We need a gearbox top cover with its shift levers for our compact tractor: one hand lever for three forward gears and reverse, and a second on the left for low, neutral and high range. Dealers get each one screwed to a wooden display board, so customers can try the shift on the counter. Later it comes off and goes onto a tractor as a spare. We'll make 1,500 a year, for under 180 dollars each with the board. We're a small tractor maker with a machine shop. No single tool may cost over 8,000 dollars, and two people assemble by hand.

The case is fixed. From its drawing's zero on the joint face, x to the rear and y to the right, in mm: M8 screws at (-85, -59), (109, -77), (109, 55), (-82, 55); 6 mm dowels at (108, 0), (-45, 57.5). The opening runs from x -78 to 104 and y -72 to 50, with a bay at (5, -81) for pouring oil. Two gear sleeves, which don't spin, have 18 mm collars with 6.2 mm grooves at (65.5, -27) and (78.5, 27), 14 mm below the face. They slide 9 mm each way along x. The range fork's 7.8 mm pin sits at (-54, -40), 11 mm below the face, and moves about 10 mm each way. Our breather has an M8 thread.

Every position must hold itself, and with one gear in, the other sleeve may not move 1 mm. Shifting should take 20 to 60 N at either knob, and a 250 N shove in any direction a knob moves must bend nothing. Keep 100 °C splash oil in and rain and dust out. The gear knob must sit at least 60 mm behind the sleeves' midpoint in neutral, and never rise above 300 mm over the joint face. On its board it gets 400 x 250 mm of counter and may weigh 7 kg.

---

**What the case and the driver ask for**

Two sleeves with three positions each give four gears and neutral. The hand must choose a sleeve sideways, then push it 9 mm either way. The second lever swings a pin 10 mm each way. The loads are:

- 250 N at the gear knob, lengthwise or sideways, and at the range grip along its swing.
- 20 to 60 N to leave a held position.
- Splash oil at 100 °C without pressure, and weather outside.

**Choosing the layout**

| Question | Chosen | Alternative | Why it loses |
|---|---|---|---|
| Guiding the gear forks | Each fork pinned to a sliding rail | Forks swinging from a pivot 25 mm above the collar | 9 mm needs 21°. A pad 6 mm thick and 7 mm long then takes 6 cos 21° + 7 sin 21° = 8.1 mm, in a 6.2 mm groove |
| Lever pivot | One ball in a tower | Two crossed pins and a yoke | More pieces and more bores in line, against the cost aim |
| Lever ratio | 2.9:1 | 4:1 | The knob's middle stands 283 mm above the joint face, so its top passes 300 mm in gear |
| One gear at a time | Plunger between the rails | Slotted gate round the lever | A gate guides the lever but does not lock the idle rail |
| Cover material | Grey iron | Aluminium | Saves over 2 kg that the 7 kg limit does not ask for, and wants steel liners where rails and ball rub |

**Lever, ball and finger**

The ball is 34.8 mm across, 59 mm above the joint face, on a 90° seat. Its finger's centre is 56 mm below the pivot. The knob's middle is 162 mm above the pivot, so the ratio is 162 / 56 = 2.9. A 36.5° bend puts the knob 68 mm behind the pivot.

The 12 mm bar is weakest where it leaves the ball. A 250 N shove at the knob's crown, square to the line from the pivot, has a lever of 179 mm there: 250 x 179 / 170 mm³ = 263 MPa. Hardened 42CrMo4 yields at about 850 MPa.

A bent lever also wants to spin. Sideways at the crown, 250 N x 78.5 mm = 20 Nm. A guide screw in the tower enters an upright slot in the ball and holds this at about 15.5 mm radius, or 1.3 kN. A cap under a 57 N spring keeps the ball seated and takes up wear.

**Rails that hold and lock**

The rails are 11.96 mm in 12 mm bores. Each has three grooves 9 mm apart for a sprung 8 mm ball. The spring gives 79 N, and the groove's flank is 35°: 79 x tan 35° = 55 N at the rail, or 19 N at the knob before friction. With greased friction I estimate 25 to 35 N, to be tested.

The fork meets the cover at 9.5 mm, half a millimetre past the held position. A flat on the fork runs under the pocket's roof and stops the rail turning.

The rails' facing surfaces are 32.0 mm apart and the plunger is 33.0 mm long, so one end must always lie in a groove. The locked rail can move about 0.4 mm either way, plus bore play.

Both rails are the same piece, and so are both forks, one turned half round.

**The range side**

A 13.95 mm cross shaft lies 11 mm above the joint face, and its arm reaches the pin 23 mm below the shaft, counting the 1 mm squeezed gasket. Notches 25° apart give 23 x tan 25° = 10.7 mm. One degree further, the arm's horns meet the joint face.

The ball's spring gives 170 N in a notch, as 120 N would leave only 17 N at the grip's tip, even with friction. Its hollow plug seats on the cone at the bottom of its tapped hole, so nobody adjusts anything.

A shove at the grip's tip acts 146 mm from where the bar leaves its hub: 250 x 146 / 170 = 215 MPa, against 355 for S355.

**Keeping oil in and weather out**

A cork gasket seals the joint, and an O-ring seals the cross shaft. Plugs close the rail and detent bores. A rubber boot grips a groove in the tower and is stretched from 10 to 12 mm over the bar. The oil filler is M12 x 1.5, straight above the case's bay. The breather's M8 port is beside the tower.

**A board thick enough for the forks**

The forks reach 17.5 mm below the joint face. An 18 mm board and the squeezed gasket give 19 mm, so they clear the counter by 1.5 mm. A 15 mm board would let them strike it. Nuts are sunk in the underside, and two windows pass the forks and the arm.

**Materials and processes at 1,500 a year**

I expect patterns and small moulds to fit the tool limit, and forging dies not to.

| Pieces | Material | Process | What it asks of the shape |
|---|---|---|---|
| Cover | Cast iron | Sand cast with a core, milled, drilled, painted | 1 to 2° draft, 2 mm stock, 6 mm roof |
| Forks, range arm | 42CrMo4 | Investment cast, milled, hardened, ground | Fillets, stock on ground faces |
| Main lever | 42CrMo4 | Bar bent soft, then hardened | 24 mm bend radius |
| Pivot ball | 16MnCr5 | Turned, slot milled, hardened, ground | Round slot ends |
| Rails | C45 | Turned, drilled, hardened, ground | Round groove roots |
| Cross shaft | C45 | Turned, drilled, ground | Countersunk pin hole |
| Plunger | 100Cr6 | Turned, hardened, ground | Plain round form |
| Guide screw | C45 | Turned from hexagon bar, hardened | Thread relief |
| Ball cap, range plug | 11SMnPb30 | Turned | One set-up on the lathe |
| Side lever, hub | S355 | Bent; turned; welded together | Room for the bead |
| Keeper plate; spring ring | S235; DC01 | Laser cut | Flat outline |
| Springs | Spring steel | Coiled | Room short of solid |
| Boot | NBR | Moulded on a core | Must stretch off the core |
| Knob, grip | Bakelite | Moulded round brass inserts | Widest line at the parting |
| Gasket | Cork | Die cut | No thin webs |
| Board; its plugs | Plywood; beech | Routed; turned | Rounded window corners |

Bought parts are screws, nuts, washers, balls, spring pins, plugs, the circlip, seals and inserts. The three detents share one ball size, three ports share one taper plug, and both levers share one pin size.

**Putting it together**

1. Lay the cover upside down. Put in the forks, first rail, plunger and second rail, then the fork pins.
2. Close the rail and interlock bores. Stand the cover on its side and add detent balls, springs and plugs.
3. Push the cross shaft through the range arm and fit its lock screw. Add ball, spring and range plug, then O-ring and keeper plate.
4. Pin on the welded side lever with its grip.
5. Lower the pinned lever and ball into the tower. Add cap, spring, ring and circlip, then the boot, guide screw and knob.
6. Fit the filler plug and the breather, and screw the cover and gasket to the board.

For service in neutral, a fork's pin is driven up into a blind hole above it, which frees the rail.

**Check against the brief**

| Target | Verdict |
|---|---|
| Fit on the case | Met as drawn: screws and dowels at its coordinates, 6 mm fork pads in 6.2 mm grooves, 8 mm slot on the 7.8 mm pin |
| Sleeves 9 mm each way, held | Met: 9 mm, stop at 9.5 |
| Idle sleeve under 1 mm | Met from neutral: about 0.6 mm either way with play. End to end that is 1.2 mm; if the buyer counts it so, the plunger must be longer |
| Range pin about 10 mm each way, held | Met: 10.7 mm |
| 20 to 60 N, gear knob | To be tested; estimate 25 to 35 N |
| 20 to 60 N, range grip | To be tested; 170 x tan 41° x 18.8 / 156 = 18 N at the tip before friction. With it I estimate 24 N there and 24 x 156 / 128 = 29 N at the grip's middle; if friction adds too little, the spring must be stiffer |
| 250 N shove | Both bars pass by calculation; the other pieces in the load path to be tested |
| Oil in, weather out | To be tested |
| Knob 60 mm behind sleeves | Met: 68 mm |
| Below 300 mm | Met: under 255 mm in every gear |
| Counter 400 x 250 mm | Met: under 330 x 197 mm with the levers in any position |
| 7 kg | To be weighed; estimate 5 to 6 kg |
| 180 dollars | Not costed; shared pieces, castings and bought parts serve it, but quotes and assembly times are needed |
| Tools under 8,000 dollars | Not costed; patterns and small moulds serve it, but toolmakers must price each one |
| Two people assemble by hand | To be shown in a timed trial build |

Weak spots:

- The breather port lets in rain and dust if the breather is forgotten, so no cover may leave the bench without it.
- Machined rims on the cover need deburring by hand.
- The thin core plugs yield as they are pressed in, so they need sealant and are replaced when removed.
- How freely the boot's fold follows the lever needs testing.
- The grip's wall is only 1.4 mm at its foot. Moulded grips must take the 250 N shove, or the foot must be wider.

**The tipping board**

The board can tip when the gear lever is pulled to the rear in an ordinary shift, since 35 N acts about 240 mm above the counter, and 5 to 6 kg could fall on someone. So the board has screw holes near its four corners, and four countersunk 4 x 35 wood screws go in the box. The front two holes pass through beech plugs, and the rear two are countersunk in the plywood. Dealers must screw the board to the counter before anyone tries a lever, as a customer's other hand is no safeguard. Whether they may all drill their counters is still to be asked of the buyer; if not, the board needs clamps. A 250 N shove to the rear then pulls on the front two screws with 250 x 240 / 244 = 246 N together. A shove to the right is worse, as the left two are on average only 171 mm from the edge that the board tips over: 250 x 240 / 171 = 351 N together.

The model shows the breather port without its breather, which is the tractor maker's own part. The four wood screws aren't in it yet either.

design.py (build123d, millimetres) builds the pieces and their assembly, and ends with product, the parts list, where each made piece names the folder of its shop programs. Its other words: bodies: what moves as one, the first standing still; joins: how the copies of a body hold; joints: a tree, each at 0 in the pose drawn; after: joints that move first; holds_by: the pair that keeps a setting, or hand, or load; stops: copies that meet at the end of a range; followers: pushed along until they touch; springs: their two ends; order: each copy with the way it comes from, and how far; show: about six seconds of the product at work; along: threaded on before the wire is fixed; pushed: stays until it is moved on; bends: pressed aside as the other moves; yearly: how many are made in a year; spec: the ratings, loads, sizes and flows of such a product; turn: leaves its place by turning. Part 1 of 2:

FILE: design.py
"""Tractor gearbox top cover with gear lever and range lever, on its display board."""
from functools import cache
from math import asin, cos, degrees, radians, sin, sqrt, tan

from build123d import *


# Board. x = 0 is its middle, y = 0 the tower's axis.
BOARD_L, BOARD_W, BOARD_T, BOARD_Y, BOARD_R, BOARD_EDGE = 265, 190, 18, -15, 5, 3
BOARD_PLUGS, BOARD_PLUG_D, BOARD_PLUG_T, BOARD_PLUG_HOLE, BOARD_PLUG_PLAY = [(-112, -82), (-112, 67)], 15, 8, 4.5, 0.1
BOARD_SCREWS = [(122, -100), (122, 71)]  # with the holes in the plugs, for four 4 x 35 wood screws into the counter
WINDOWS = [(48, 96, -46, 46, 6), (-80, -28, -48, -20, 6)]  # x0, x1, y0, y1, corner radius; for the forks and the range arm
NUT_H, NUT_RECESS, NUT_SINK = 6.8, 22, 11.5  # ISO 4032 M8, sunk in the underside
GASKET_T, GASKET_SQUEEZED, GASKET_DOWEL, GASKET_LAND = 1.2, 1, 6.5, 13  # the land's radius round the long screw and the dowel by the tower
JOINT_Z = BOARD_T + GASKET_SQUEEZED

# Cover. Its heights count from the joint face.
DRAFT, STOCK, WALL, FLANGE_T = 2, 2, 6, 7
FLANGE = [(-92, 65), (-92, -62), (-76, -87), (120, -87), (120, 65)]
SCREWS = [(-85, -59, 16), (109, -77, 11), (109, 55, 11), (-82, 55, 11)]  # x, y, height of the boss
SCREW_BOSS_D, SCREW_HOLE, WASHER_T = 18, 9, 1.6  # ISO 273 medium for M8, ISO 7089 washers
DOME_FOOT, DOME_TOP, DOME_H = (-87, 114, -80, 58, 28), (-66, 97, -38, 38, 14), 26  # x0, x1, y0, y1, corner radius
HUMP_FOOT, HUMP_TOP, HUMP_H = (-81, -16, -67, -1, 20), (-73, -35, -49, -21, 9), 30.5
TOWER_X, TOWER_D, TOWER_H, SKIRT_D, SKIRT_H = 72, 47, 93, 88, 45
POST_X, POST_D, POST_H = 17, 25, 56
RIB_T, RIB_X, RIB_H = 5, -66, 53
FILLER, FILLER_D, FILLER_H, FILLER_THREAD, FILLER_PITCH, FILLER_PLUG_L = (5, -81), 23, 13, 12, 1.5, 9  # M12x1.5 for a DIN 7604 plug
VENT, VENT_D, VENT_H, VENT_SINK = (76, -65), 17, 26, 10  # tapped M8 for a breather
REAR_PAD, REAR_PAD_H = (-60, -30, 50, 67, 3), 11
ROOM = (-78, 104, -72, 50, 12)
BAY_H, BAY_END, BAY_MOUTH = 4, -68, 32  # the gearbox's opening runs out under the filler, so that oil falls straight in
DOWELS, DOWEL_D, DOWEL_DRILL, DOWEL_DEPTH = [(108, 0), (-45, 57.5)], 6, 5.8, 7  # H7, for the gearbox's ISO 8734 dowels

# Rails, forks, detents and interlock
AXIS_Z, RAIL_Y, RAIL_BORE, RAIL_D, STROKE, OVERRUN = 11, 22, 12, 11.96, 9, 0.5
RAIL_L, END_CHAMFER, RAIL_BOSS_X, RAIL_BOSS_D, WEB_X = 107, 0.8, 123, 21, 3
RAIL_FLAT, RAIL_FLAT_X = 5.5, 58  # lets oil and air out of the plugged bore
BALL_D, BALL_BORE, BALL_LIFT, GROOVE_FLANK, GROOVE_ROOT = 8, 8.2, 1.2, 35, 2
INTERLOCK_X, INTERLOCK_Y, INTERLOCK_DEPTH, PLUNGER_D, PLUNGER_L, PLUNGER_FLAT = 42, 66, 1.5, 8, 33.2, 0.1
PORT_D, PORT_PITCH, PORT_TAP, PORT_DEPTH, PORT_BOSS_D, PLUG_L = 10, 1, 11, 13, 17, 8  # M10x1 for DIN 906 plugs
PLUG_PROUD, CORE_PLUG_L = 1, 5
FORK_L, FORK_HUB_D, FORK_GAP, JAW_TOP, JAW_H, NOTCH_W, NOTCH_Y, NOTCH_R = 20, 19, 0.5, -1, 12, 11.6, 10.5, 3.5
# Each fork straddles the collar of a selector sleeve, which slides on a rod in the gearbox and doesn't spin; the long gear forks stay there with it.
COLLAR_D, COLLAR_PLAY, COLLAR_AT = 18, 0.5, (-5, -25)  # its groove is 6.2 wide, between flanges of 27
BLADE_X, BLADE_T, BLADE_W, BLADE_NECK, FORK_PAD_T, FORK_PAD_L, FORK_PAD_STOCK = -6.5, 5, 6, (-8, 4), 6, 7, 0.3
FORK_POCKET_W, FORK_POCKET_H, FORK_POCKET_R = 72.5, 21.5, 4.5
FORK_TOP, FORK_STOCK = FORK_POCKET_H - AXIS_Z - 0.3, 0.5  # a flat under the pocket's roof keeps fork and rail from turning
FORK_PIN, PIN_D, PIN_SINK = 4, 5, 6.4  # holes for ISO 8752 spring pins
KNOCK_OUT_D, KNOCK_OUT_Z = DOWEL_DRILL, 36  # in neutral a fork's pin is driven on into a blind hole, which frees the rail

# Main lever. Heights count from the centre of the pivot ball.
PIVOT_Z, BAR_D, BAR_HOLE, BEND_R, THREAD_L = 59, 12, 12.1, 24, 16
LEVER_RISE, LEVER_BEND, LEVER_REACH = 70, 36.5, 97
PIVOT_D, PIVOT_TOP, SOCKET_DEPTH = 34.8, 15.5, 10  # the tower's bore takes the side thrust
FINGER_L, FINGER_D, NECK_D, SHANK_D = 56, 11, 8.5, 12
PIVOT_PIN_TURN = 45  # keeps the pin's hole away from where the ball bears, in shifting and in selecting
SLOT_W, SLOT_L, SLOT_FLOOR, SLOT_ROOT = 6.3, 13, 12.5, 0.5
TOWER_BORE, THROAT_D, THROAT_Z, TOWER_FLOOR = 35, 22, -17, PIVOT_Z - 7
CLIP_GROOVE, CLIP_SLOT, CLIP_T, CLIP_TOP = 37, 1.6, 1.5, TOWER_H - 3  # DIN 472 35 x 1.5
CLIP_W, CLIP_LUG, CLIP_HOLE, CLIP_GAP = 3.4, 5.4, 2.5, 6.8
CAP_D, CAP_BOTTOM, CAP_TOP = 34.6, 8, 14.5  # the tower's bore guides cap and spring
RING_HOLE, RING_T = 28, 1.5  # a plain seat washer between spring and circlip
GUIDE_Y, GUIDE_BOSS_D, GUIDE_FACE, GUIDE_AF, GUIDE_HEAD, SEAL_T = -28, 18, 20, 12, 5.5, 1
GUIDE_TAP, GUIDE_THREAD, GUIDE_L, GUIDE_TIP, GUIDE_RELIEF = 14, 11, 15.5, 6, (6.4, 2)
BOOT_D, BOOT_SKIRT, BOOT_WALL, FOLD_D, FOLD_WALL, WAIST_D, BOOT_NECK_D, BOOT_H = 53, 14, 2.5, 39, 1.2, 30.5, 17.5, 18
BOOT_HOLE, BEAD_HOLE, BEAD_D, BEAD_W, BEAD_Z = 10, 41.8, 44, 3, -10  # the boot is stretched over the lever, and into a groove in the tower
KNOB_FORM, KNOB_INSERT = (17, 38, 27.5, 35, 38, 6), 7  # across foot and shoulder, height of shoulder and crown, radius of flank and edge
INSERT_D, INSERT_L, INSERT_THREAD = 16, 16, 14

# Range lever
SHAFT_X, SHAFT_BORE, SHAFT_D, SHAFT_FROM, SHAFT_TO, SHAFT_BOSS_D = -54, 14, 13.95, -114, -13, 24
PAD_Y, PAD_DEPTH, KEEPER_T, KEEPER_L, KEEPER_TOP, KEEPER_BOLT = -89, 18, 3, 52, 15, (18.5, 2)
ORING_CORD, ORING_SEAT, ORING_DEPTH, ORING_LEAD, KEEPER_TAP = 2.5, 18, 3.4, 0.7, 11  # for an O-ring 14 x 2.5 and M6 bolts
HUB_D, HUB_L, HUB_Y, HUB_SEAT, HUB_CHAMFER = 22, 21, -103.5, 9, 1
SIDE_LEAN, SIDE_RISE, SIDE_BEND, SIDE_REACH = 15, 25, 31, 78
GRIP_FORM, GRIP_INSERT = (15.5, 27, 53, 56, 600, 4.5), 30
ARM_Y, ARM_T, ARM_HUB, ARM_HUB_D, ARM_PLAY, ARM_ROOF = -40, 8, (-6, 17), 20, 0.3, 26
LUG_W, LUG_H, LOCK_AT, LOCK_D, LOCK_L, DOG_D, DOG_L, DOG_HOLE = 14, 17, 9, 8, 16, 5.4, 4, 5.5  # for an ISO 4028 dog-point screw
ARM_L, ARM_SLOT, FAN_R, HORN_ROOT = 22, 8, 26, 15  # the slot takes the pin of the gearbox's range fork
SECTOR_R, SECTOR_TOP, RANGE_SWING, RANGE_STOP, RANGE_PORT_X, RANGE_BOSS_D = 16, 10, 25, 26, -93, 18
RANGE_PLUG_D, RANGE_PLUG_L, RANGE_PLUG_END, RANGE_PLUG_PROUD, RANGE_PLUG_SLOT = 12, 11, 3, 2, (2, 1.5)  # M12x1, hollow for the spring
RANGE_NOSE_D, RANGE_NOSE_L, RANGE_NOSE_CONE = 10.6, 4.6, 118  # the plug's plain nose is tightened on the cone that the tap drill leaves

# Springs: wire, outside diameter, active coils, free length
LEVER_SPRING, DETENT_SPRING, RANGE_SPRING = (2.5, 33.5, 2, 22), (1.4, 7.8, 13, 33), (1.6, 7.9, 6, 19.8)

LOW, HIGH = (Align.CENTER, Align.CENTER, Align.MIN), (Align.CENTER, Align.CENTER, Align.MAX)
RAILS = (-RAIL_Y, RAIL_Y)
SEAT_APEX = PIVOT_D / 2 * sqrt(2)  # of the 90 degree cones that bear on the ball
SEAT_FOOT, SEAT_TOP = PIVOT_Z - SEAT_APEX + THROAT_D / 2, PIVOT_Z - SEAT_APEX + TOWER_BORE / 2
RAIL_DEPTH, SHAFT_DEPTH = RAIL_BOSS_X - WEB_X + 3, SHAFT_TO - PAD_Y + 8
TRAVEL = STROKE + OVERRUN
FORK_STOP, BLADE_DROP = FORK_L / 2 + TRAVEL, FORK_PAD_L / 2 - COLLAR_AT[1]
RAIL_GROOVES = [POST_X - STROKE, POST_X, POST_X + STROKE]
BALL_OFF = RAIL_BORE / 2 - BALL_LIFT + BALL_D / 2  # from the rail's axis to a seated ball's centre
GROOVE_APEX = BALL_OFF - BALL_D / 2 / cos(radians(GROOVE_FLANK))
PLUNGER_OFF = RAIL_BORE / 2 - INTERLOCK_DEPTH + PLUNGER_D / 2
SECTOR_BALL = SECTOR_R - BALL_LIFT + BALL_D / 2
ARM_NOTCHES = [(-SECTOR_BALL * cos(radians(a)), SECTOR_BALL * sin(radians(a))) for a in (-RANGE_SWING, 0, RANGE_SWING)]
ARM_POCKET = (SHAFT_X - SECTOR_R - 1, SHAFT_X + SECTOR_R + 1, ARM_Y + ARM_HUB[0] - ARM_PLAY, ARM_Y + ARM_HUB[1] + ARM_PLAY, 4)
FORK_POCKET = (TOWER_X - FORK_STOP, TOWER_X + FORK_STOP, -FORK_POCKET_W / 2, FORK_POCKET_W / 2, FORK_POCKET_R)
SPOT_FACES = [(*FILLER, FILLER_D + 3, FILLER_H), (*VENT, VENT_D + 3, VENT_H), *[(POST_X, y, POST_D + 3, POST_H) for y in RAILS],
              *[(x, y, SCREW_BOSS_D + 2, h) for x, y, h in SCREWS]]  # x, y, diameter, height
SIDE_PORTS = [((INTERLOCK_X, INTERLOCK_Y, AXIS_Z), (0, -1, 0), PORT_D, INTERLOCK_Y + RAIL_Y),
              ((RANGE_PORT_X, ARM_Y, AXIS_Z), (1, 0, 0), RANGE_PLUG_D, ARM_POCKET[0] + 1 - RANGE_PORT_X)]  # mouth, way, thread, depth
PORTS = [((POST_X, y, POST_H), (0, 0, -1), PORT_D, POST_H - AXIS_Z) for y in RAILS] + SIDE_PORTS
SHAFT_L, SHAFT_PIN, SHAFT_DOG = SHAFT_TO - SHAFT_FROM, HUB_Y - SHAFT_FROM, ARM_Y + LOCK_AT - SHAFT_FROM
LOCK_TOP = (SHAFT_D + DOG_D - DOG_HOLE) / 2 + LOCK_L - DOG_L  # the screw's shoulder bears on the mouth of the dog's hole
LEVER_END, SIDE_END = LEVER_REACH + KNOB_INSERT + INSERT_THREAD - 0.5, SIDE_REACH + GRIP_INSERT + INSERT_THREAD - 0.5
FINGER_END = 1 - FINGER_L - FINGER_D / 2
GUIDE_SHANK = [(GUIDE_TIP / 2 - 0.4, -GUIDE_L), (GUIDE_TIP / 2, 0.4 - GUIDE_L), (GUIDE_TIP / 2, -GUIDE_THREAD), (4, 1 - GUIDE_THREAD), (4, 0)]
KEEPER_BOLTS = [(side * KEEPER_BOLT[0], KEEPER_BOLT[1]) for side in (-1, 1)]
LEVER_SPRING_L = CLIP_TOP - CLIP_T - RING_T - PIVOT_Z - CAP_TOP
DETENT_SPRING_Z = AXIS_Z + BALL_OFF + sqrt((BALL_D / 2) ** 2 - (DETENT_SPRING[1] / 2 - DETENT_SPRING[0]) ** 2)
RANGE_SPRING_X = SHAFT_X - SECTOR_BALL - sqrt((BALL_D / 2) ** 2 - (RANGE_SPRING[1] / 2 - RANGE_SPRING[0]) ** 2)
RANGE_SEAT_X = RANGE_PORT_X - RANGE_PLUG_PROUD + RANGE_PLUG_END
RANGE_CORE_R, RANGE_NOSE_SLOPE, RANGE_TIP = (RANGE_PLUG_D - PORT_PITCH) / 2, tan(radians(RANGE_NOSE_CONE / 2)), RANGE_PLUG_L + RANGE_NOSE_L
RANGE_APEX = RANGE_PLUG_PROUD + PORT_DEPTH + RANGE_CORE_R / RANGE_NOSE_SLOPE  # from the plug's closed end
RANGE_PLUG_FLANK = [((RANGE_APEX - RANGE_TIP) * RANGE_NOSE_SLOPE, -RANGE_TIP), (RANGE_NOSE_D / 2, RANGE_NOSE_D / 2 / RANGE_NOSE_SLOPE - RANGE_APEX),
                    (RANGE_NOSE_D / 2, -RANGE_PLUG_L), (RANGE_PLUG_D / 2, (RANGE_PLUG_D - RANGE_NOSE_D) / 2 - RANGE_PLUG_L), (RANGE_PLUG_D / 2, 0)]
DETENT_SPRING_L, RANGE_SPRING_L = POST_H + PLUG_PROUD - PLUG_L - DETENT_SPRING_Z, RANGE_SPRING_X - RANGE_SEAT_X


def span(x0, x1, y0, y1, r=0, mode=Mode.ADD):
    """A rectangle between two x and two y, with round corners."""
    with Locations(((x0 + x1) / 2, (y0 + y1) / 2)):
        RectangleRounded(x1 - x0, y1 - y0, r, mode=mode) if r else Rectangle(x1 - x0, y1 - y0, mode=mode)


def inset(box, by):
    return (box[0] + by, box[1] - by, box[2] + by, box[3] - by, box[4])


def pocket(box, z, depth, taper=0, mode=Mode.SUBTRACT):
    with BuildSketch(Plane.XY.offset(z)) as plan:
        span(*box)
    extrude(plan.sketch, depth, taper=taper, mode=mode)


def turned(*points, mode=Mode.ADD):
    """Revolves an outline of (radius, height) points about z."""
    with BuildSketch(Plane.XZ) as section:
        Polygon(*points, align=None)
    revolve(section.sketch, Axis.Z, mode=mode)


def drilled(at, way, *steps):
    """The room of a hole of (diameter, depth) steps, the last of which ends in the drill's point."""
    starts = [0] + [depth for _, depth in steps]
    wall = [(d / 2, z) for (d, depth), start in zip(steps, starts) for z in (start, depth)]
    with BuildPart() as hole:
        turned((0, 0), *wall, (0, wall[-1][1] + wall[-1][0] * tan(radians(20))))
    return Plane(at, z_dir=way) * hole.part


def pin_hole(plane, across):
    """A spring pin's hole through a round piece, along the plane's normal, countersunk at both mouths."""
    with Locations(plane.offset(across / 2), (-plane).offset(across / 2)):
        CounterSinkHole(PIN_D / 2, PIN_SINK / 2, across, counter_sink_angle=90)


def boss(x, y, d, top):
    """An upright cast boss, d across at its top."""
    with Locations((x, y, -STOCK)):
        Cone(d / 2 + (top + STOCK) * tan(radians(DRAFT)), d / 2, top + STOCK, align=LOW)


def ridge(at, way, d, drop):
    """A lying cast boss or rib from its outer end: round on top, with drafted flanks and end."""
    run = Vector(way[0], way[1]).normalized()
    with BuildSketch(Plane(at, x_dir=(-run.Y, run.X, 0), z_dir=run - (0, 0, tan(radians(DRAFT))))) as section:
        with BuildLine():
            crown = CenterArc((0, 0), d / 2, DRAFT, 180 - 2 * DRAFT)
            foot = (crown @ 0).X + (drop + (crown @ 0).Y) * tan(radians(DRAFT))
            Polyline(crown @ 1, (-foot, -drop), (foot, -drop), crown @ 0)
        make_face()
    extrude(section.sketch, Vector(way).length, dir=way)


def mound(foot, low, top, high, edge):
    """A hipped swelling between two rounded rectangles, with a round top edge."""
    with BuildPart() as body:
        for box, z in ((foot, low), (top, high)):
            with BuildSketch(Plane.XY.offset(z)):
                span(*box)
        loft(ruled=True)
        fillet(body.edges().group_by(Axis.Z)[-1], edge)
    return body.part


def blend(builder, radius):
    """Fillets the feature that was added last into what lies above the flange."""
    fillet([e for e in builder.edges(Select.NEW) if e.center().Z > FLANGE_T - 0.1], radius)


def flange_plan():
    with BuildSketch() as plan:
        Polygon(*FLANGE, align=None)
        fillet(plan.vertices(), 10)
    return plan.sketch


def room_plan():
    """The hollow at the joint face: all but the housings of rails, interlock and cross shaft."""
    x0, x1, y0, y1, _ = ROOM
    near, far = RAIL_Y - RAIL_BOSS_D / 2, RAIL_Y + RAIL_BOSS_D / 2
    left, right, web = FORK_POCKET[0] + STOCK, FORK_POCKET[1] - STOCK, INTERLOCK_X - PORT_BOSS_D / 2
    with BuildSketch() as plan:
        span(*ROOM)
        for housing in [(WEB_X, left, -far, -near), (WEB_X, left, near, far), (web, left, -far, y1), (right, x1, -far - 8, y1),
                        (x0, ARM_POCKET[1] + WALL, y0, SHAFT_TO + 4)]:
            span(*housing, mode=Mode.SUBTRACT)
        fillet(corners(plan.sketch), 3.5)
    return plan.sketch


def corners(sketch):
    """The vertices at which two straight edges meet."""
    ends = [v for e in sketch.edges().filter_by(GeomType.LINE) for v in e.vertices()]
    return [v for v in sketch.vertices() if ends.count(v) == 2]


def keeper_plan(drop):
    """The gabled outline of the keeper plate and its pad, about the cross shaft."""
    half, shoulder = KEEPER_L / 2, KEEPER_BOLT[1] + 5.5
    flare = (drop + shoulder) * tan(radians(DRAFT))
    with BuildSketch() as plan:
        Polygon((-half - flare, -drop), (half + flare, -drop), (half, shoulder), (0, KEEPER_TOP), (-half, shoulder), align=None)
        fillet(plan.vertices().group_by(Axis.Y)[-1], 20)
        fillet([v for v in plan.vertices() if abs(v.Y - shoulder) < 0.01], 7)
    return plan.sketch


@cache
def cover_core():
    """The hollow under the dome, the range arm's room and the foot of the tower."""
    with BuildPart() as hollow:
        for face in room_plan().faces():
            with BuildPart() as room:
                extrude(Pos(Z=-STOCK) * face, DOME_H - WALL + STOCK, dir=(0, 0, 1))
                draft(room.faces().filter_by(Plane.XY, reverse=True), Plane.XY.offset(-STOCK), DRAFT)
                fillet(room.edges().group_by(Axis.Z)[-1], 2.5)
        with BuildPart(mode=Mode.INTERSECT) as roof:
            add(mound(inset(DOME_FOOT, WALL / 2), FLANGE_T - WALL, inset(DOME_TOP, WALL / 2), DOME_H - WALL, WALL))
            extrude(roof.faces().sort_by(Axis.Z)[0], WALL)
        pocket(inset(ARM_POCKET, 1.5), -STOCK, ARM_ROOF, DRAFT, Mode.ADD)
        with Locations((TOWER_X, 0, -STOCK)):
            Cone(17.5, 15.5, PIVOT_Z + THROAT_Z + STOCK, align=LOW)
    return hollow.part

@cache
def cover_pattern():
    """The cover's outside as cast, with stock on the faces that are machined."""
    with BuildPart() as cover:
        add(mound(DOME_FOOT, FLANGE_T, DOME_TOP, DOME_H, 12))
        add(mound(HUMP_FOOT, FLANGE_T + 1, HUMP_TOP, HUMP_H, 6))
        blend(cover, 6)
        with BuildSketch(Plane.XZ.shift_origin((TOWER_X, 0, 0))) as tower:
            waist = TOWER_D / 2 + (TOWER_H - SKIRT_H) * tan(radians(1))
            Polygon((0, FLANGE_T), (SKIRT_D / 2, FLANGE_T), (waist, SKIRT_H), (TOWER_D / 2, TOWER_H + STOCK), (0, TOWER_H + STOCK), align=None)
            fillet(tower.vertices().group_by(Axis.Y)[1], 30)
        revolve(axis=Axis((TOWER_X, 0, 0), (0, 0, 1)))
        blend(cover, 8)
        with BuildPart() as pad:  # the guide screw's boss runs down to the skirt, to leave the sand
            ridge((TOWER_X, GUIDE_Y - STOCK, PIVOT_Z), (0, 13, 0), GUIDE_BOSS_D, 30)
            fillet(pad.faces().sort_by(Axis.Y)[0].edges().sort_by(Axis.Z)[1:], 2)
        blend(cover, 3)
        extrude(Pos(Z=-STOCK) * flange_plan(), FLANGE_T + STOCK, taper=DRAFT)
        land = cover.faces().filter_by(Plane.XY).sort_by(Axis.Z)[1]
        fillet(land.inner_wires()[0].edges(), 3)
        fillet(cover.faces().filter_by(Plane.XY).sort_by(Axis.Z)[1].outer_wire().edges(), 1.5)
        for y in RAILS:
            boss(POST_X, y, POST_D, POST_H + STOCK)
            blend(cover, 3)
            ridge((RIB_X, y, DOME_H - RIB_T), (POST_X - RIB_X - 5, 0, RIB_H - DOME_H + RIB_T / 2), RIB_T, 30)
            blend(cover, 2)
            ridge((RAIL_BOSS_X + STOCK, y, AXIS_Z), (-35, 0, 0), RAIL_BOSS_D, 20)
            blend(cover, 2)
        boss(*VENT, VENT_D, VENT_H + STOCK)
        blend(cover, 3)
        boss(*FILLER, FILLER_D, FILLER_H + STOCK)
        blend(cover, 2)
        with BuildPart():
            ridge((INTERLOCK_X, INTERLOCK_Y, AXIS_Z), (0, -25, 0), PORT_BOSS_D, 20)
            ridge((RANGE_PORT_X, ARM_Y, AXIS_Z), (22, 0, 0), RANGE_BOSS_D, 20)
            ridge((SHAFT_X, PAD_Y + 2, AXIS_Z), (0, 40, 0), SHAFT_BOSS_D, 20)
            with BuildPart():
                extrude(Plane.XZ.shift_origin((SHAFT_X, 0, AXIS_Z)) * keeper_plan(20), -2 * PAD_Y)
                pocket((SHAFT_X - KEEPER_L, SHAFT_X + KEEPER_L, PAD_Y - STOCK - 0.5, PAD_Y + PAD_DEPTH), -STOCK, HUMP_H, DRAFT, Mode.INTERSECT)
            pocket((RANGE_PORT_X + 2, DOME_TOP[0], SCREWS[0][1], ARM_Y), -STOCK, AXIS_Z + STOCK, DRAFT, Mode.ADD)  # web
            pocket(REAR_PAD, -STOCK, REAR_PAD_H + STOCK, DRAFT, Mode.ADD)
            for x, y, h in SCREWS:
                boss(x, y, SCREW_BOSS_D, h + STOCK)
        split(bisect_by=Plane.XY.offset(-STOCK))
        with Locations((TOWER_X, 0, TOWER_H + STOCK)):
            Cone(TOWER_BORE / 2 - 3.5, TOWER_BORE / 2 - 2, TOWER_H + STOCK - TOWER_FLOOR, align=HIGH, mode=Mode.SUBTRACT)
    return cover.part


def make_cover():
    up, down = (0, 0, 1), (0, 0, -1)
    with BuildPart() as tower:  # throat, ball seat, bore, and the grooves for circlip and boot
        turned((0, DOME_H), (THROAT_D / 2, DOME_H), (THROAT_D / 2, SEAT_FOOT), (TOWER_BORE / 2, SEAT_TOP), (TOWER_BORE / 2, TOWER_H), (0, TOWER_H))
        with Locations((0, 0, CLIP_TOP)):
            Cylinder(CLIP_GROOVE / 2, CLIP_SLOT, align=HIGH)
        add(Pos(Z=TOWER_H + BEAD_Z) * tube(BOOT_D, BEAD_D, BEAD_W))
    with BuildPart() as cover:
        add(cover_pattern())
        add(cover_core(), mode=Mode.SUBTRACT)
        with BuildPart(mode=Mode.SUBTRACT):
            # The joint face, and the pockets that stop the forks and hold the range arm endwise
            Box(BOARD_L, BOARD_L, 2 * STOCK, align=HIGH)
            pocket(FORK_POCKET, 0, FORK_POCKET_H, mode=Mode.ADD)
            pocket(ARM_POCKET, 0, ARM_ROOF, mode=Mode.ADD)
            extrude(filler_bay(), BAY_H)
            # The faces of the bosses
            for x, y, d, h in SPOT_FACES + [(TOWER_X, 0, TOWER_D + 2, TOWER_H)]:
                with Locations((x, y, h)):
                    Cylinder(d / 2, 20, align=LOW)
            pocket((RAIL_BOSS_X, RAIL_BOSS_X + 5, -2 * RAIL_Y, 2 * RAIL_Y), 0, DOME_H, mode=Mode.ADD)
            pocket((SHAFT_X - 30, SHAFT_X + 30, PAD_Y - 5, PAD_Y), 0, HUMP_H, mode=Mode.ADD)
            pocket((TOWER_X - GUIDE_FACE, TOWER_X + GUIDE_FACE, GUIDE_Y - 5, GUIDE_Y), PIVOT_Z - GUIDE_FACE / 2, GUIDE_FACE, mode=Mode.ADD)
        with BuildPart(mode=Mode.SUBTRACT):
            add(Pos(TOWER_X) * tower.part)
            add(drilled((TOWER_X, GUIDE_Y, PIVOT_Z), (0, 1, 0), (8, GUIDE_TAP)))
            # Rails, detents and interlock
            add([drilled((RAIL_BOSS_X, y, AXIS_Z), (-1, 0, 0), (RAIL_BORE, RAIL_DEPTH)) for y in RAILS])
            for at, way, d, depth in PORTS:
                add(drilled(Vector(at) - Vector(way), way, (d, PORT_TAP + 1), (d - PORT_PITCH, PORT_DEPTH + 1), (BALL_BORE, depth + 1)))
            with Locations(Plane((RANGE_PORT_X + PORT_DEPTH, ARM_Y, AXIS_Z), z_dir=(1, 0, 0))):  # the range plug's seat
                Cone(RANGE_CORE_R, 0, RANGE_CORE_R / RANGE_NOSE_SLOPE, align=LOW)
            add([drilled((TOWER_X, y, 0), up, (KNOCK_OUT_D, KNOCK_OUT_Z)) for y in RAILS])
            # Cross shaft, its seal and the keeper's bolts
            add(drilled((SHAFT_X, PAD_Y, AXIS_Z), (0, 1, 0), (ORING_SEAT, ORING_DEPTH), (SHAFT_BORE, SHAFT_DEPTH)))
            with Locations(Plane((SHAFT_X, PAD_Y, AXIS_Z), z_dir=(0, 1, 0))):
                Cone(ORING_SEAT / 2 + ORING_LEAD, ORING_SEAT / 2, ORING_LEAD, align=LOW)
            add([drilled((SHAFT_X + x, PAD_Y, AXIS_Z + z), (0, 1, 0), (6, KEEPER_TAP), (5, KEEPER_TAP + 2)) for x, z in KEEPER_BOLTS])
            # Dowels, corner screws, filler and vent
            add([drilled((x, y, 0), up, (DOWEL_D, DOWEL_DEPTH)) for x, y in DOWELS])
            add([drilled((x, y, h), down, (SCREW_HOLE, h)) for x, y, h in SCREWS])
            add([drilled((*FILLER, FILLER_H), down, (FILLER_THREAD, FILLER_H)), drilled((*VENT, VENT_H), down, (8, VENT_H))])
            with Locations((*VENT, VENT_H)):
                Cone(0, VENT_SINK / 2, VENT_SINK / 2, align=HIGH)
    return cover.part


def filler_bay():
    with BuildSketch() as plan:
        SlotCenterPoint((FILLER[0], (FILLER[1] + BAY_END) / 2), FILLER, FILLER_THREAD)
    return plan.sketch


def tube(outer, inner, length):
    with BuildPart() as part:
        Cylinder(outer / 2, length, align=LOW)
        Hole(inner / 2)
    return part.part


def make_gasket():
    """Its window is the gearbox's opening."""
    x, y = FILLER
    with BuildSketch() as opening:
        span(*ROOM)
        add(filler_bay())
        Polygon((x - FILLER_THREAD / 2, y), (x + FILLER_THREAD / 2, y), (x + BAY_MOUTH / 2, BAY_END), (x - BAY_MOUTH / 2, BAY_END), align=None)
        with Locations(SCREWS[0][:2], DOWELS[0]):
            Circle(GASKET_LAND, mode=Mode.SUBTRACT)
    with BuildPart() as gasket:
        with BuildSketch():
            add(flange_plan())
            with Locations(FILLER):
                Circle(FILLER_D / 2 + 0.5)
            add(opening.sketch, mode=Mode.SUBTRACT)
            with Locations(*[(x, y) for x, y, _ in SCREWS]):
                Circle(SCREW_BOSS_D / 2)
                Circle(SCREW_HOLE / 2, mode=Mode.SUBTRACT)
            with Locations(*DOWELS):
                Circle(GASKET_DOWEL / 2, mode=Mode.SUBTRACT)
        extrude(amount=GASKET_T)
    return gasket.part


def make_board():
    with BuildPart() as board:
        with BuildSketch():
            with Locations((0, BOARD_Y)):
                RectangleRounded(BOARD_L, BOARD_W, BOARD_R)
        extrude(amount=BOARD_T)
        fillet(board.edges().filter_by(Plane.XY), BOARD_EDGE)
        for window in WINDOWS:
            pocket(window, 0, BOARD_T)
        with Locations(FILLER):
            Hole(FILLER_THREAD / 2)
        with Locations(*[(x, y) for x, y, _ in SCREWS]):
            Hole(SCREW_HOLE / 2)
            Hole(NUT_RECESS / 2, NUT_SINK)
        with Locations(*[(x, y, BOARD_T) for x, y in BOARD_PLUGS]):
            Hole(BOARD_PLUG_D / 2, BOARD_PLUG_T)
            Hole(BOARD_PLUG_HOLE / 2)
        with Locations(*[(x, y, BOARD_T) for x, y in BOARD_SCREWS]):
            CounterSinkHole(BOARD_PLUG_HOLE / 2, BOARD_PLUG_HOLE, counter_sink_angle=90)
    return board.part


def make_board_plug():
    with BuildPart() as plug:
        Cylinder((BOARD_PLUG_D - BOARD_PLUG_PLAY) / 2, BOARD_PLUG_T, align=HIGH)
        CounterSinkHole(BOARD_PLUG_HOLE / 2, BOARD_PLUG_HOLE, counter_sink_angle=90)
    return plug.part


def bent_bar(start, rise, bend, reach):
    """A round bar that runs up z from start, and turns toward +x at the height rise."""
    with BuildPart() as bar:
        with BuildLine(Plane.XZ):
            FilletPolyline((0, start), (0, rise), (reach * sin(radians(bend)), rise + reach * cos(radians(bend))), radius=BEND_R)
        with BuildSketch(Plane.XY.offset(start)):
            Circle(BAR_D / 2)
        sweep()
        chamfer(bar.faces().filter_by(GeomType.PLANE).edges(), 0.5)
    return bar.part


def make_main_lever():
    with BuildPart() as lever:
        add(bent_bar(-SOCKET_DEPTH, LEVER_RISE, LEVER_BEND, LEVER_END))
        with Locations(Plane.YZ.rotated((0, 0, PIVOT_PIN_TURN))):
            Hole(PIN_D / 2)
    return lever.part


def make_side_lever():
    return bent_bar(HUB_SEAT, SIDE_RISE, SIDE_BEND, SIDE_END)


def pivot_section():
    """Half the outline of the ball with its finger, from the finger's end to the top face."""
    with BuildSketch() as half:
        Circle(PIVOT_D / 2)
        Polygon((0, 0), (0, -FINGER_L), (NECK_D / 2, -FINGER_L), (NECK_D / 2, 6 - FINGER_L), (SHANK_D / 2, 14 - FINGER_L), (SHANK_D / 2, 0), align=None)
        with Locations((0, -FINGER_L)):
            Circle(FINGER_D / 2)
        span(0, PIVOT_D, FINGER_END, PIVOT_TOP, mode=Mode.INTERSECT)
        fillet([v for v in half.vertices() if v.X > 0 and (-FINGER_L < v.Y < 5 - FINGER_L or -20 < v.Y < -10)], 1.5)
    return half.sketch


def make_pivot_ball():
    with BuildPart() as ball:
        with BuildSketch(Plane.XZ):
            add(pivot_section())
        revolve(axis=Axis.Z)
        add(drilled((0, 0, PIVOT_TOP), (0, 0, -1), (BAR_HOLE, PIVOT_TOP + SOCKET_DEPTH)), mode=Mode.SUBTRACT)
        pin_hole(Plane.YZ.rotated((0, 0, PIVOT_PIN_TURN)), PIVOT_D)
        with BuildSketch(Plane.XZ.offset(SLOT_FLOOR)):
            SlotOverall(SLOT_L, SLOT_W, rotation=90)
        extrude(amount=PIVOT_D / 2, mode=Mode.SUBTRACT)
        fillet(ball.faces().filter_by(Plane.XZ).sort_by(SortBy.AREA)[-1].edges(), SLOT_ROOT)
    return ball.part


def make_ball_cap():
    with BuildPart() as cap:
        turned((SEAT_APEX - CAP_BOTTOM, CAP_BOTTOM), (CAP_D / 2, CAP_BOTTOM), (CAP_D / 2, CAP_TOP), (THROAT_D / 2, CAP_TOP), (THROAT_D / 2, SEAT_APEX - THROAT_D / 2))
    return cap.part


def make_spring_ring():
    return tube(CAP_D, RING_HOLE, RING_T)


def make_lever_spring():
    return tube(LEVER_SPRING[1], LEVER_SPRING[1] - 2 * LEVER_SPRING[0], LEVER_SPRING_L)


def make_detent_spring():
    return tube(DETENT_SPRING[1], DETENT_SPRING[1] - 2 * DETENT_SPRING[0], DETENT_SPRING_L)


def make_range_spring():
    return tube(RANGE_SPRING[1], RANGE_SPRING[1] - 2 * RANGE_SPRING[0], RANGE_SPRING_L)


def make_guide_screw():
    """M8 with a plain tip that keeps the ball from spinning."""
    with BuildPart() as screw:
        with BuildSketch():
            RegularPolygon(GUIDE_AF / 2, 6, major_radius=False)
        extrude(amount=GUIDE_HEAD)
        turned((GUIDE_AF / 2 - 0.2, GUIDE_HEAD), (GUIDE_AF / 2 + 1.8, GUIDE_HEAD - 1), (GUIDE_AF, GUIDE_HEAD), mode=Mode.SUBTRACT)
        turned((0, 0), (0, -GUIDE_L), *GUIDE_SHANK)
        with Locations((0, 0, -GUIDE_RELIEF[1])):
            add(tube(9, *GUIDE_RELIEF), mode=Mode.SUBTRACT)
    return screw.part


def boot_room(past):
    """The boot's inside, run on past hem and neck; z = 0 lies on the tower's top."""
    rim, bead, waist, fold, neck = TOWER_D / 2, BEAD_HOLE / 2, WAIST_D / 2 - FOLD_WALL, FOLD_D / 2 - FOLD_WALL, BOOT_HOLE / 2
    low, high = -BOOT_SKIRT - past, BOOT_H + past
    with BuildPart() as room:
        with BuildSketch(Plane.XZ) as half:
            Polygon((0, low), (rim, low), (rim, BEAD_Z + 0.2), (bead, BEAD_Z + 0.2), (bead, BEAD_Z + BEAD_W), (rim, BEAD_Z + BEAD_W), (rim, 0), (rim - 2, 0), (rim - 3, 1.5),
                    (waist, 2), (waist, 6.2), (fold, 8.7), (fold, 9.8), (neck, 12.7), (neck, high), (0, high), align=None)
            fillet([v for v in half.vertices() if 1 < v.Y < BOOT_H], 0.7)
        revolve(axis=Axis.Z)
    return room.part


def make_boot():
    """A thin fold lets the thick neck, which grips the lever, follow it."""
    skirt, waist, fold, neck = BOOT_D / 2, WAIST_D / 2, FOLD_D / 2, BOOT_NECK_D / 2
    with BuildPart() as boot:
        with BuildSketch(Plane.XZ):
            with BuildLine():
                outside = FilletPolyline((0, -BOOT_SKIRT), (skirt, -BOOT_SKIRT), (skirt, 0), (skirt - 3, BOOT_WALL), (waist, 3.1), (waist, 5.5), (fold, 8), (fold, 10.8),
                                         (neck, 13.1), (neck, BOOT_H), (0, BOOT_H), radius=[1.2, 3, 3, 0.8, 0.8, 1.9, 1.9, 0.8, 1.5])
                Line(outside @ 1, outside @ 0)
            make_face()
        revolve(axis=Axis.Z)
        add(boot_room(1), mode=Mode.SUBTRACT)
    return boot.part


def handle_body(foot, d, shoulder, length, flank, edge):
    """A knob or grip: a flank that widens to a round edge, and a crowned end."""
    with BuildPart() as body:
        with BuildSketch(Plane.XZ) as half:
            with BuildLine():
                Polyline((0, length), (0, 0), (foot / 2, 0))
                RadiusArc((foot / 2, 0), (d / 2, shoulder), -flank)
                TangentArc((0, length), (d / 2, shoulder), tangent=(1, 0))
            make_face()
            fillet(half.vertices().sort_by(Axis.X)[-1], edge)
        revolve(axis=Axis.Z)
    return body.part


def handle_mouth(depth):
    """The room for the lever's bar, up to the insert."""
    with BuildPart() as mouth:
        Cone(BAR_HOLE / 2 + depth * tan(radians(0.6)), BAR_HOLE / 2, depth, align=LOW)
    return mouth.part


def handle(form, depth):
    with BuildPart() as part:
        add(handle_body(*form))
        add([handle_mouth(depth), Pos(Z=depth) * insert_body()], mode=Mode.SUBTRACT)
    return part.part


def make_knob():
    return handle(KNOB_FORM, KNOB_INSERT)


def make_grip():
    return handle(GRIP_FORM, GRIP_INSERT)

def make_rail():
    """Along z, from the cover's x = 0."""
    with BuildPart() as rail:
        Cylinder(RAIL_D / 2, RAIL_L, align=LOW)
        chamfer(rail.edges().filter_by(GeomType.CIRCLE), END_CHAMFER)
        with BuildSketch(Plane.XZ) as grooves:
            rim = GROOVE_APEX + BALL_D / 2 * tan(radians(GROOVE_FLANK))
            with Locations(*[(0, z) for z in RAIL_GROOVES]):
                Polygon((GROOVE_APEX, 0), (rim, -BALL_D / 2), (rim, BALL_D / 2), align=None)
            fillet(grooves.vertices().group_by(Axis.X)[0], GROOVE_ROOT)
            with Locations((PLUNGER_OFF, INTERLOCK_X)):
                Circle(PLUNGER_D / 2)
        revolve(axis=Axis.Z, mode=Mode.SUBTRACT)
        with Locations(Plane.YZ.shift_origin((0, 0, TOWER_X))):
            Hole(FORK_PIN / 2)
        pocket((-RAIL_D, RAIL_D, RAIL_FLAT, RAIL_D), RAIL_FLAT_X, RAIL_L)
    return rail.part

def make_interlock_plunger():
    with BuildPart() as plunger:
        with BuildSketch(Plane.XZ):
            SlotOverall(PLUNGER_L, PLUNGER_D, rotation=90)
            span(0, PLUNGER_D, PLUNGER_FLAT - PLUNGER_L / 2, PLUNGER_L / 2 - PLUNGER_FLAT, mode=Mode.INTERSECT)
        revolve(axis=Axis.Z)
    return plunger.part


def fork_casting():
    """About the rail's axis, x; the jaw points to +y, and the horns carry two pads on the collar's diameter."""
    below, mouth = (COLLAR_AT[0], COLLAR_AT[1] - COLLAR_D), COLLAR_D + COLLAR_PLAY
    with BuildSketch() as head:
        Circle(FORK_HUB_D / 2)
        Polygon((0, JAW_TOP), (0, JAW_TOP - JAW_H / 2), (NOTCH_Y - 1, JAW_TOP - JAW_H), (RAIL_Y - FORK_GAP, JAW_TOP - JAW_H), (RAIL_Y - FORK_GAP, JAW_TOP), align=None)
        span(-FORK_HUB_D / 2, NOTCH_Y - 3, 0, FORK_TOP + FORK_STOCK)
        fillet([v for v in head.vertices() if abs(v.Y) > 0.5], 1.5)
    with BuildSketch() as blade:
        span(*BLADE_NECK, COLLAR_AT[1], 0)
        SlotCenterPoint(below, COLLAR_AT, mouth + 2 * BLADE_W)
        SlotCenterPoint(below, COLLAR_AT, mouth, mode=Mode.SUBTRACT)
        span(-RAIL_Y, RAIL_Y, -BLADE_DROP, FORK_HUB_D, mode=Mode.INTERSECT)
        fillet([v for v in blade.vertices() if v.Y < -1 and abs(v.Y - COLLAR_AT[1]) > 1], 1.2)
    with BuildSketch() as pads:
        add(blade.sketch)
        span(-RAIL_Y, RAIL_Y, -BLADE_DROP - 1, FORK_PAD_L - BLADE_DROP, mode=Mode.INTERSECT)
    with BuildPart() as fork:
        extrude(Plane.YZ * head.sketch, FORK_L / 2, both=True)
        extrude(Plane.YZ.offset(BLADE_X) * blade.sketch, BLADE_T / 2, both=True)
        fillet(fork.edges(Select.NEW), 0.8)
        extrude(Plane.YZ.offset(BLADE_X) * pads.sketch, FORK_PAD_T / 2 + FORK_PAD_STOCK, both=True)
    return fork.part


def make_fork():
    with BuildPart() as fork:
        add(fork_casting())
        with Locations(Plane.YZ):
            Hole(RAIL_BORE / 2)
        pocket((-NOTCH_W / 2, NOTCH_W / 2, NOTCH_Y, RAIL_Y + NOTCH_W, NOTCH_R), JAW_TOP - JAW_H - 1, JAW_H + 3)
        with Locations(*[(BLADE_X + side * (FORK_PAD_T + 1) / 2, 0, -BLADE_DROP) for side in (-1, 1)]):
            Box(1, 2 * RAIL_Y, FORK_PAD_L, align=LOW, mode=Mode.SUBTRACT)
        split(bisect_by=Plane.XY.offset(FORK_TOP), keep=Keep.BOTTOM)
        Hole(FORK_PIN / 2)
    return fork.part


def make_cross_shaft():
    """Along z from its outer end, with a pin hole for the hub along x and a hole for the arm's lock screw toward +y."""
    with BuildPart() as shaft:
        Cylinder(SHAFT_D / 2, SHAFT_L, align=LOW)
        chamfer(shaft.edges().filter_by(GeomType.CIRCLE), END_CHAMFER)
        pin_hole(Plane.YZ.shift_origin((0, 0, SHAFT_PIN)), SHAFT_D)
        add(drilled((0, SHAFT_D / 2, SHAFT_DOG), (0, -1, 0), (DOG_HOLE, DOG_L + 1)), mode=Mode.SUBTRACT)
    return shaft.part


def make_lever_hub():
    """About z; the lever stands on a spot face toward -y."""
    with BuildPart() as hub:
        add(Pos(Z=-HUB_L / 2) * tube(HUB_D, SHAFT_BORE, HUB_L))
        chamfer(hub.edges().filter_by(GeomType.CIRCLE).group_by(SortBy.RADIUS)[-1], HUB_CHAMFER)
        with Locations(Rot(Z=-SIDE_LEAN) * Plane.YZ.location):
            Hole(PIN_D / 2)
        with Locations(Plane.XZ.offset(HUB_SEAT)):
            Cylinder(BAR_HOLE / 2, HUB_D, align=LOW, mode=Mode.SUBTRACT)
    return hub.part


def make_keeper_plate():
    with BuildPart() as plate:
        with BuildSketch() as plan:
            add(keeper_plan(AXIS_Z - 0.5))
            fillet(plan.vertices().group_by(Axis.Y)[0], 7)
            Circle(SHAFT_BORE / 2 + 0.25, mode=Mode.SUBTRACT)
            with Locations(*KEEPER_BOLTS):
                Circle(3.3, mode=Mode.SUBTRACT)
        extrude(amount=KEEPER_T)
    return plate.part


def arm_casting():
    """A hub with a lug for its lock screw, a sector for the detent, and a fan toward +y, whose horns stop against the cover's joint face."""
    horn = [Vector(p).rotate(Axis.Z, RANGE_STOP) for p in [(HORN_ROOT, 0), (HORN_ROOT, AXIS_Z), (FAN_R, AXIS_Z), (FAN_R, FAN_R)]]
    with BuildSketch() as plan:
        Polygon(*horn, *[(-p.X, p.Y) for p in reversed(horn)], align=None)
        Circle(FAN_R, mode=Mode.INTERSECT)
        Circle(SECTOR_R)
        span(-FAN_R, FAN_R, -FAN_R, -SECTOR_TOP, mode=Mode.SUBTRACT)
        Circle(ARM_HUB_D / 2 + 1)
        fillet([v for v in plan.vertices() if abs(v.Y) > 1], 1.5)
    with BuildSketch() as lugged:
        Circle(ARM_HUB_D / 2)
        span(-LUG_W / 2, LUG_W / 2, 0, LUG_H)
        fillet([v for v in lugged.vertices() if v.Y > 1], 2)
    with BuildPart() as arm:
        extrude(plan.sketch, ARM_T / 2, both=True)
        with BuildPart():
            Cylinder(ARM_HUB_D / 2, -ARM_HUB[0], align=HIGH)
            extrude(lugged.sketch, ARM_HUB[1])
        fillet(arm.edges(Select.NEW), 0.8)
    return arm.part


def make_range_arm():
    with BuildPart() as arm:
        add(arm_casting())
        with Locations(*ARM_NOTCHES):
            Hole(BALL_D / 2)
        with BuildSketch():
            SlotCenterPoint((0, FAN_R), (0, ARM_L), ARM_SLOT)
        extrude(amount=ARM_T, both=True, mode=Mode.SUBTRACT)
        Hole(SHAFT_BORE / 2)
        add(drilled((0, FAN_R, LOCK_AT), (0, -1, 0), (LOCK_D, FAN_R)), mode=Mode.SUBTRACT)
    return arm.part


def make_range_plug():
    """Hollow toward -z, where its nose seats in the cover; a screwdriver slot lies in its closed end."""
    with BuildPart() as plug:
        turned((0, 0), (0, -RANGE_TIP), *RANGE_PLUG_FLANK)
        with Locations((0, 0, -RANGE_PLUG_END)):
            Cylinder(BALL_BORE / 2, RANGE_TIP, align=HIGH, mode=Mode.SUBTRACT)
        Box(2 * RANGE_PLUG_D, *RANGE_PLUG_SLOT, align=HIGH, mode=Mode.SUBTRACT)
    return plug.part


# Bought parts


def make_socket_screw(length):
    with BuildPart() as screw:
        Cylinder(6.5, 8, align=LOW)
        chamfer(screw.edges().sort_by(Axis.Z)[-1], 0.7)
        Cylinder(4, length, align=HIGH)
        with BuildSketch(Plane.XY.offset(8)):
            RegularPolygon(3, 6, major_radius=False)
        extrude(amount=-4.4, mode=Mode.SUBTRACT)
    return screw.part


def make_hex_bolt(d, length, flats, head):
    with BuildPart() as bolt:
        with BuildSketch():
            RegularPolygon(flats / 2, 6, major_radius=False)
        extrude(amount=head)
        turned((flats / 2 - 0.1, head), (flats, head - flats / 3.5), (flats, head), mode=Mode.SUBTRACT)
        Cylinder(d / 2, length, align=HIGH)
    return bolt.part


def make_lock_screw():
    with BuildPart() as screw:
        shoulder, r, dog = DOG_L - LOCK_L, LOCK_D / 2, DOG_D / 2
        turned((0, 0), (0, -LOCK_L), (dog, -LOCK_L), (dog, shoulder), (r, shoulder + r - dog), (r, -0.6), (r - 0.6, 0))
        with BuildSketch():
            RegularPolygon(2, 6, major_radius=False)
        extrude(amount=-5, mode=Mode.SUBTRACT)
    return screw.part


def make_spring_pin(d, length):
    """ISO 8752, about its middle, as squeezed in its hole; free, it is about 0.5 larger."""
    with BuildPart() as pin:
        Cylinder(d / 2, length)
        chamfer(pin.edges().filter_by(GeomType.CIRCLE), d / 10)
        Hole(0.3 * d)
        Box(0.6, d, length, align=(Align.CENTER, Align.MAX, Align.CENTER), mode=Mode.SUBTRACT)
    return pin.part


def make_circlip():
    """DIN 472, as it sits in its groove; the ring thins toward its lugs."""
    outer = CLIP_GROOVE / 2
    reach, across = outer - CLIP_LUG + CLIP_HOLE, CLIP_GAP / 2 + CLIP_HOLE
    with BuildPart() as ring:
        with BuildSketch() as flat:
            Circle(outer + CLIP_W)
            with Locations((0, -0.2 * CLIP_W)):
                Circle(outer - 0.8 * CLIP_W, mode=Mode.SUBTRACT)
            with Locations(Rot(Z=degrees(asin(across / reach))) * Pos(-CLIP_GAP / 4, -outer)):
                Rectangle(2 * CLIP_HOLE + CLIP_GAP / 2, 2 * CLIP_LUG)
            mirror(about=Plane.YZ)
            Circle(outer, mode=Mode.INTERSECT)
            span(-CLIP_GAP / 2, CLIP_GAP / 2, -CLIP_GROOVE, 0, mode=Mode.SUBTRACT)
            fillet(flat.vertices(), 0.2 * CLIP_W)
            with Locations(*[(side * across, -sqrt(reach**2 - across**2)) for side in (-1, 1)]):
                Circle(CLIP_HOLE / 2, mode=Mode.SUBTRACT)
        extrude(amount=CLIP_T)
    return ring.part


def make_taper_plug():
    with BuildPart() as plug:
        Cone(PORT_D / 2 - PLUG_L / 64, PORT_D / 2 + PLUG_L / 64, PLUG_L, align=HIGH)
        chamfer(plug.edges().filter_by(GeomType.CIRCLE), 0.6)
        with BuildSketch():
            RegularPolygon(2.5, 6, major_radius=False)
        extrude(amount=-4, mode=Mode.SUBTRACT)
    return plug.part


def make_core_plug():
    with BuildPart() as cup:
        Cylinder((RAIL_BORE + 0.08) / 2, CORE_PLUG_L, align=HIGH)  # the thin cup yields as it is driven in, with sealant
        fillet(cup.edges().sort_by(Axis.Z)[0], 1.2)
        Hole(RAIL_BORE / 2 - 1, CORE_PLUG_L - 1)
    return cup.part


def make_nut():
    with BuildPart() as nut:
        with BuildSketch():
            RegularPolygon(6.5, 6, major_radius=False)
            Circle(4, mode=Mode.SUBTRACT)
        extrude(amount=NUT_H)
    return nut.part


def insert_body():  # its knurl is left off
    with BuildPart() as insert:
        Cylinder(INSERT_D / 2, INSERT_L, align=LOW)
        with Locations((0, 0, INSERT_L / 2 - 1.5)):
            add(tube(INSERT_D, INSERT_D - 1.6, 3), mode=Mode.SUBTRACT)
    return insert.part


def make_insert():
    with BuildPart() as insert:
        add(insert_body())
        Hole(BAR_D / 2, INSERT_THREAD)
    return insert.part


def facing(x, y, z, way):
    """A place on the cover, with the piece's z along way."""
    return Pos(x, y, JOINT_Z + z) * {"+x": Rot(Y=90), "-x": Rot(Y=-90), "+y": Rot(X=-90), "-y": Rot(X=90), "+z": Rot(), "-z": Rot(X=180)}[way]


PIVOT = facing(TOWER_X, 0, PIVOT_Z, "+z")
PIVOT_PIN = PIVOT * Rot(Z=PIVOT_PIN_TURN) * Rot(Y=90)
KNOB = PIVOT * Pos(Z=LEVER_RISE) * Rot(Y=LEVER_BEND) * Pos(Z=LEVER_REACH)
SIDE = facing(SHAFT_X, HUB_Y, AXIS_Z, "+z") * Rot(Y=SIDE_LEAN)
GRIP = SIDE * Pos(Z=SIDE_RISE) * Rot(Y=SIDE_BEND) * Pos(Z=SIDE_REACH)

if __name__ == "__main__":
    rail, fork, ball, plug, insert = make_rail(), make_fork(), Sphere(BALL_D / 2), make_taper_plug(), make_insert()
    screw, washer, nut, pin = make_socket_screw(30), tube(16, 8.4, WASHER_T), make_nut(), make_spring_pin(PIN_D, 28)
    assembly = Compound(children=[
        Location() * make_board(),  # Board-1
        *[Pos(x, y, BOARD_T) * make_board_plug() for x, y in BOARD_PLUGS],  # Board plug
        Pos(Z=BOARD_T) * make_gasket(),  # Gasket-1
        Pos(Z=JOINT_Z) * make_cover(),  # Cover-1
        *[facing(x, y, h, "+z") * washer for x, y, h in SCREWS],  # Washer
        *[Pos(x, y, NUT_SINK - WASHER_T) * washer for x, y, _ in SCREWS],  # Washer
        *[Pos(x, y, NUT_SINK - WASHER_T - NUT_H) * nut for x, y, _ in SCREWS],  # Nut
        *[facing(x, y, h + WASHER_T, "+z") * make_socket_screw(35) for x, y, h in SCREWS[:1]],  # Long screw
        *[facing(x, y, h + WASHER_T, "+z") * screw for x, y, h in SCREWS[1:]],  # Corner screw
        facing(*FILLER, FILLER_H, "+z") * tube(20, FILLER_THREAD + 0.2, SEAL_T),  # Filler washer-1
        facing(*FILLER, FILLER_H + SEAL_T, "+z") * make_hex_bolt(FILLER_THREAD, FILLER_PLUG_L, 17, 6),  # Filler plug-1
        *[facing(0, y, AXIS_Z, "+x") * rail for y in RAILS],  # Rail
        *[facing(TOWER_X, y, AXIS_Z, "+z") * Rot(Z=180 * (y > 0)) * fork for y in RAILS],  # Fork
        *[facing(TOWER_X, y, AXIS_Z, "+z") * make_spring_pin(FORK_PIN, 18) for y in RAILS],  # Fork pin
        *[facing(RAIL_BOSS_X, y, AXIS_Z, "+x") * make_core_plug() for y in RAILS],  # Core plug
        *[facing(POST_X, y, AXIS_Z + BALL_OFF, "+z") * ball for y in RAILS],  # Detent ball
        *[facing(POST_X, y, DETENT_SPRING_Z, "+z") * make_detent_spring() for y in RAILS],  # Detent spring
        *[facing(POST_X, y, POST_H + PLUG_PROUD, "+z") * plug for y in RAILS],  # Taper plug
        facing(INTERLOCK_X, 0, AXIS_Z, "+y") * make_interlock_plunger(),  # Interlock plunger-1
        facing(INTERLOCK_X, INTERLOCK_Y + PLUG_PROUD, AXIS_Z, "+y") * plug,  # Taper plug-3
        PIVOT * make_pivot_ball(),  # Pivot ball-1
        PIVOT * make_main_lever(),  # Main lever-1
        PIVOT_PIN * pin,  # Lever pin-1
        PIVOT * make_ball_cap(),  # Ball cap-1
        PIVOT * Pos(Z=CAP_TOP) * make_lever_spring(),  # Lever spring-1
        PIVOT * Pos(Z=CAP_TOP + LEVER_SPRING_L) * make_spring_ring(),  # Spring ring-1
        facing(TOWER_X, 0, CLIP_TOP - CLIP_T, "+z") * make_circlip(),  # Circlip-1
        facing(TOWER_X, GUIDE_Y, PIVOT_Z, "-y") * tube(12, 8.2, SEAL_T),  # Sealing ring-1
        facing(TOWER_X, GUIDE_Y - SEAL_T, PIVOT_Z, "-y") * make_guide_screw(),  # Guide screw-1
        facing(TOWER_X, 0, TOWER_H, "+z") * make_boot(),  # Boot-1
        KNOB * make_knob(),  # Knob-1
        KNOB * Pos(Z=KNOB_INSERT) * insert,  # Insert-1
        facing(SHAFT_X, SHAFT_FROM, AXIS_Z, "+y") * make_cross_shaft(),  # Cross shaft-1
        facing(SHAFT_X, ARM_Y, AXIS_Z, "+y") * make_range_arm(),  # Range arm-1
        facing(SHAFT_X, ARM_Y + LOCK_AT, AXIS_Z - LOCK_TOP, "-z") * make_lock_screw(),  # Lock screw-1
        facing(SHAFT_X - SECTOR_BALL, ARM_Y, AXIS_Z, "+z") * ball,  # Detent ball-3
        facing(RANGE_SPRING_X, ARM_Y, AXIS_Z, "-x") * make_range_spring(),  # Range spring-1
        facing(RANGE_PORT_X - RANGE_PLUG_PROUD, ARM_Y, AXIS_Z, "-x") * make_range_plug(),  # Range plug-1
        facing(SHAFT_X, PAD_Y + ORING_DEPTH / 2, AXIS_Z, "-y") * Torus((SHAFT_BORE + ORING_CORD) / 2, ORING_CORD / 2),  # O-ring-1
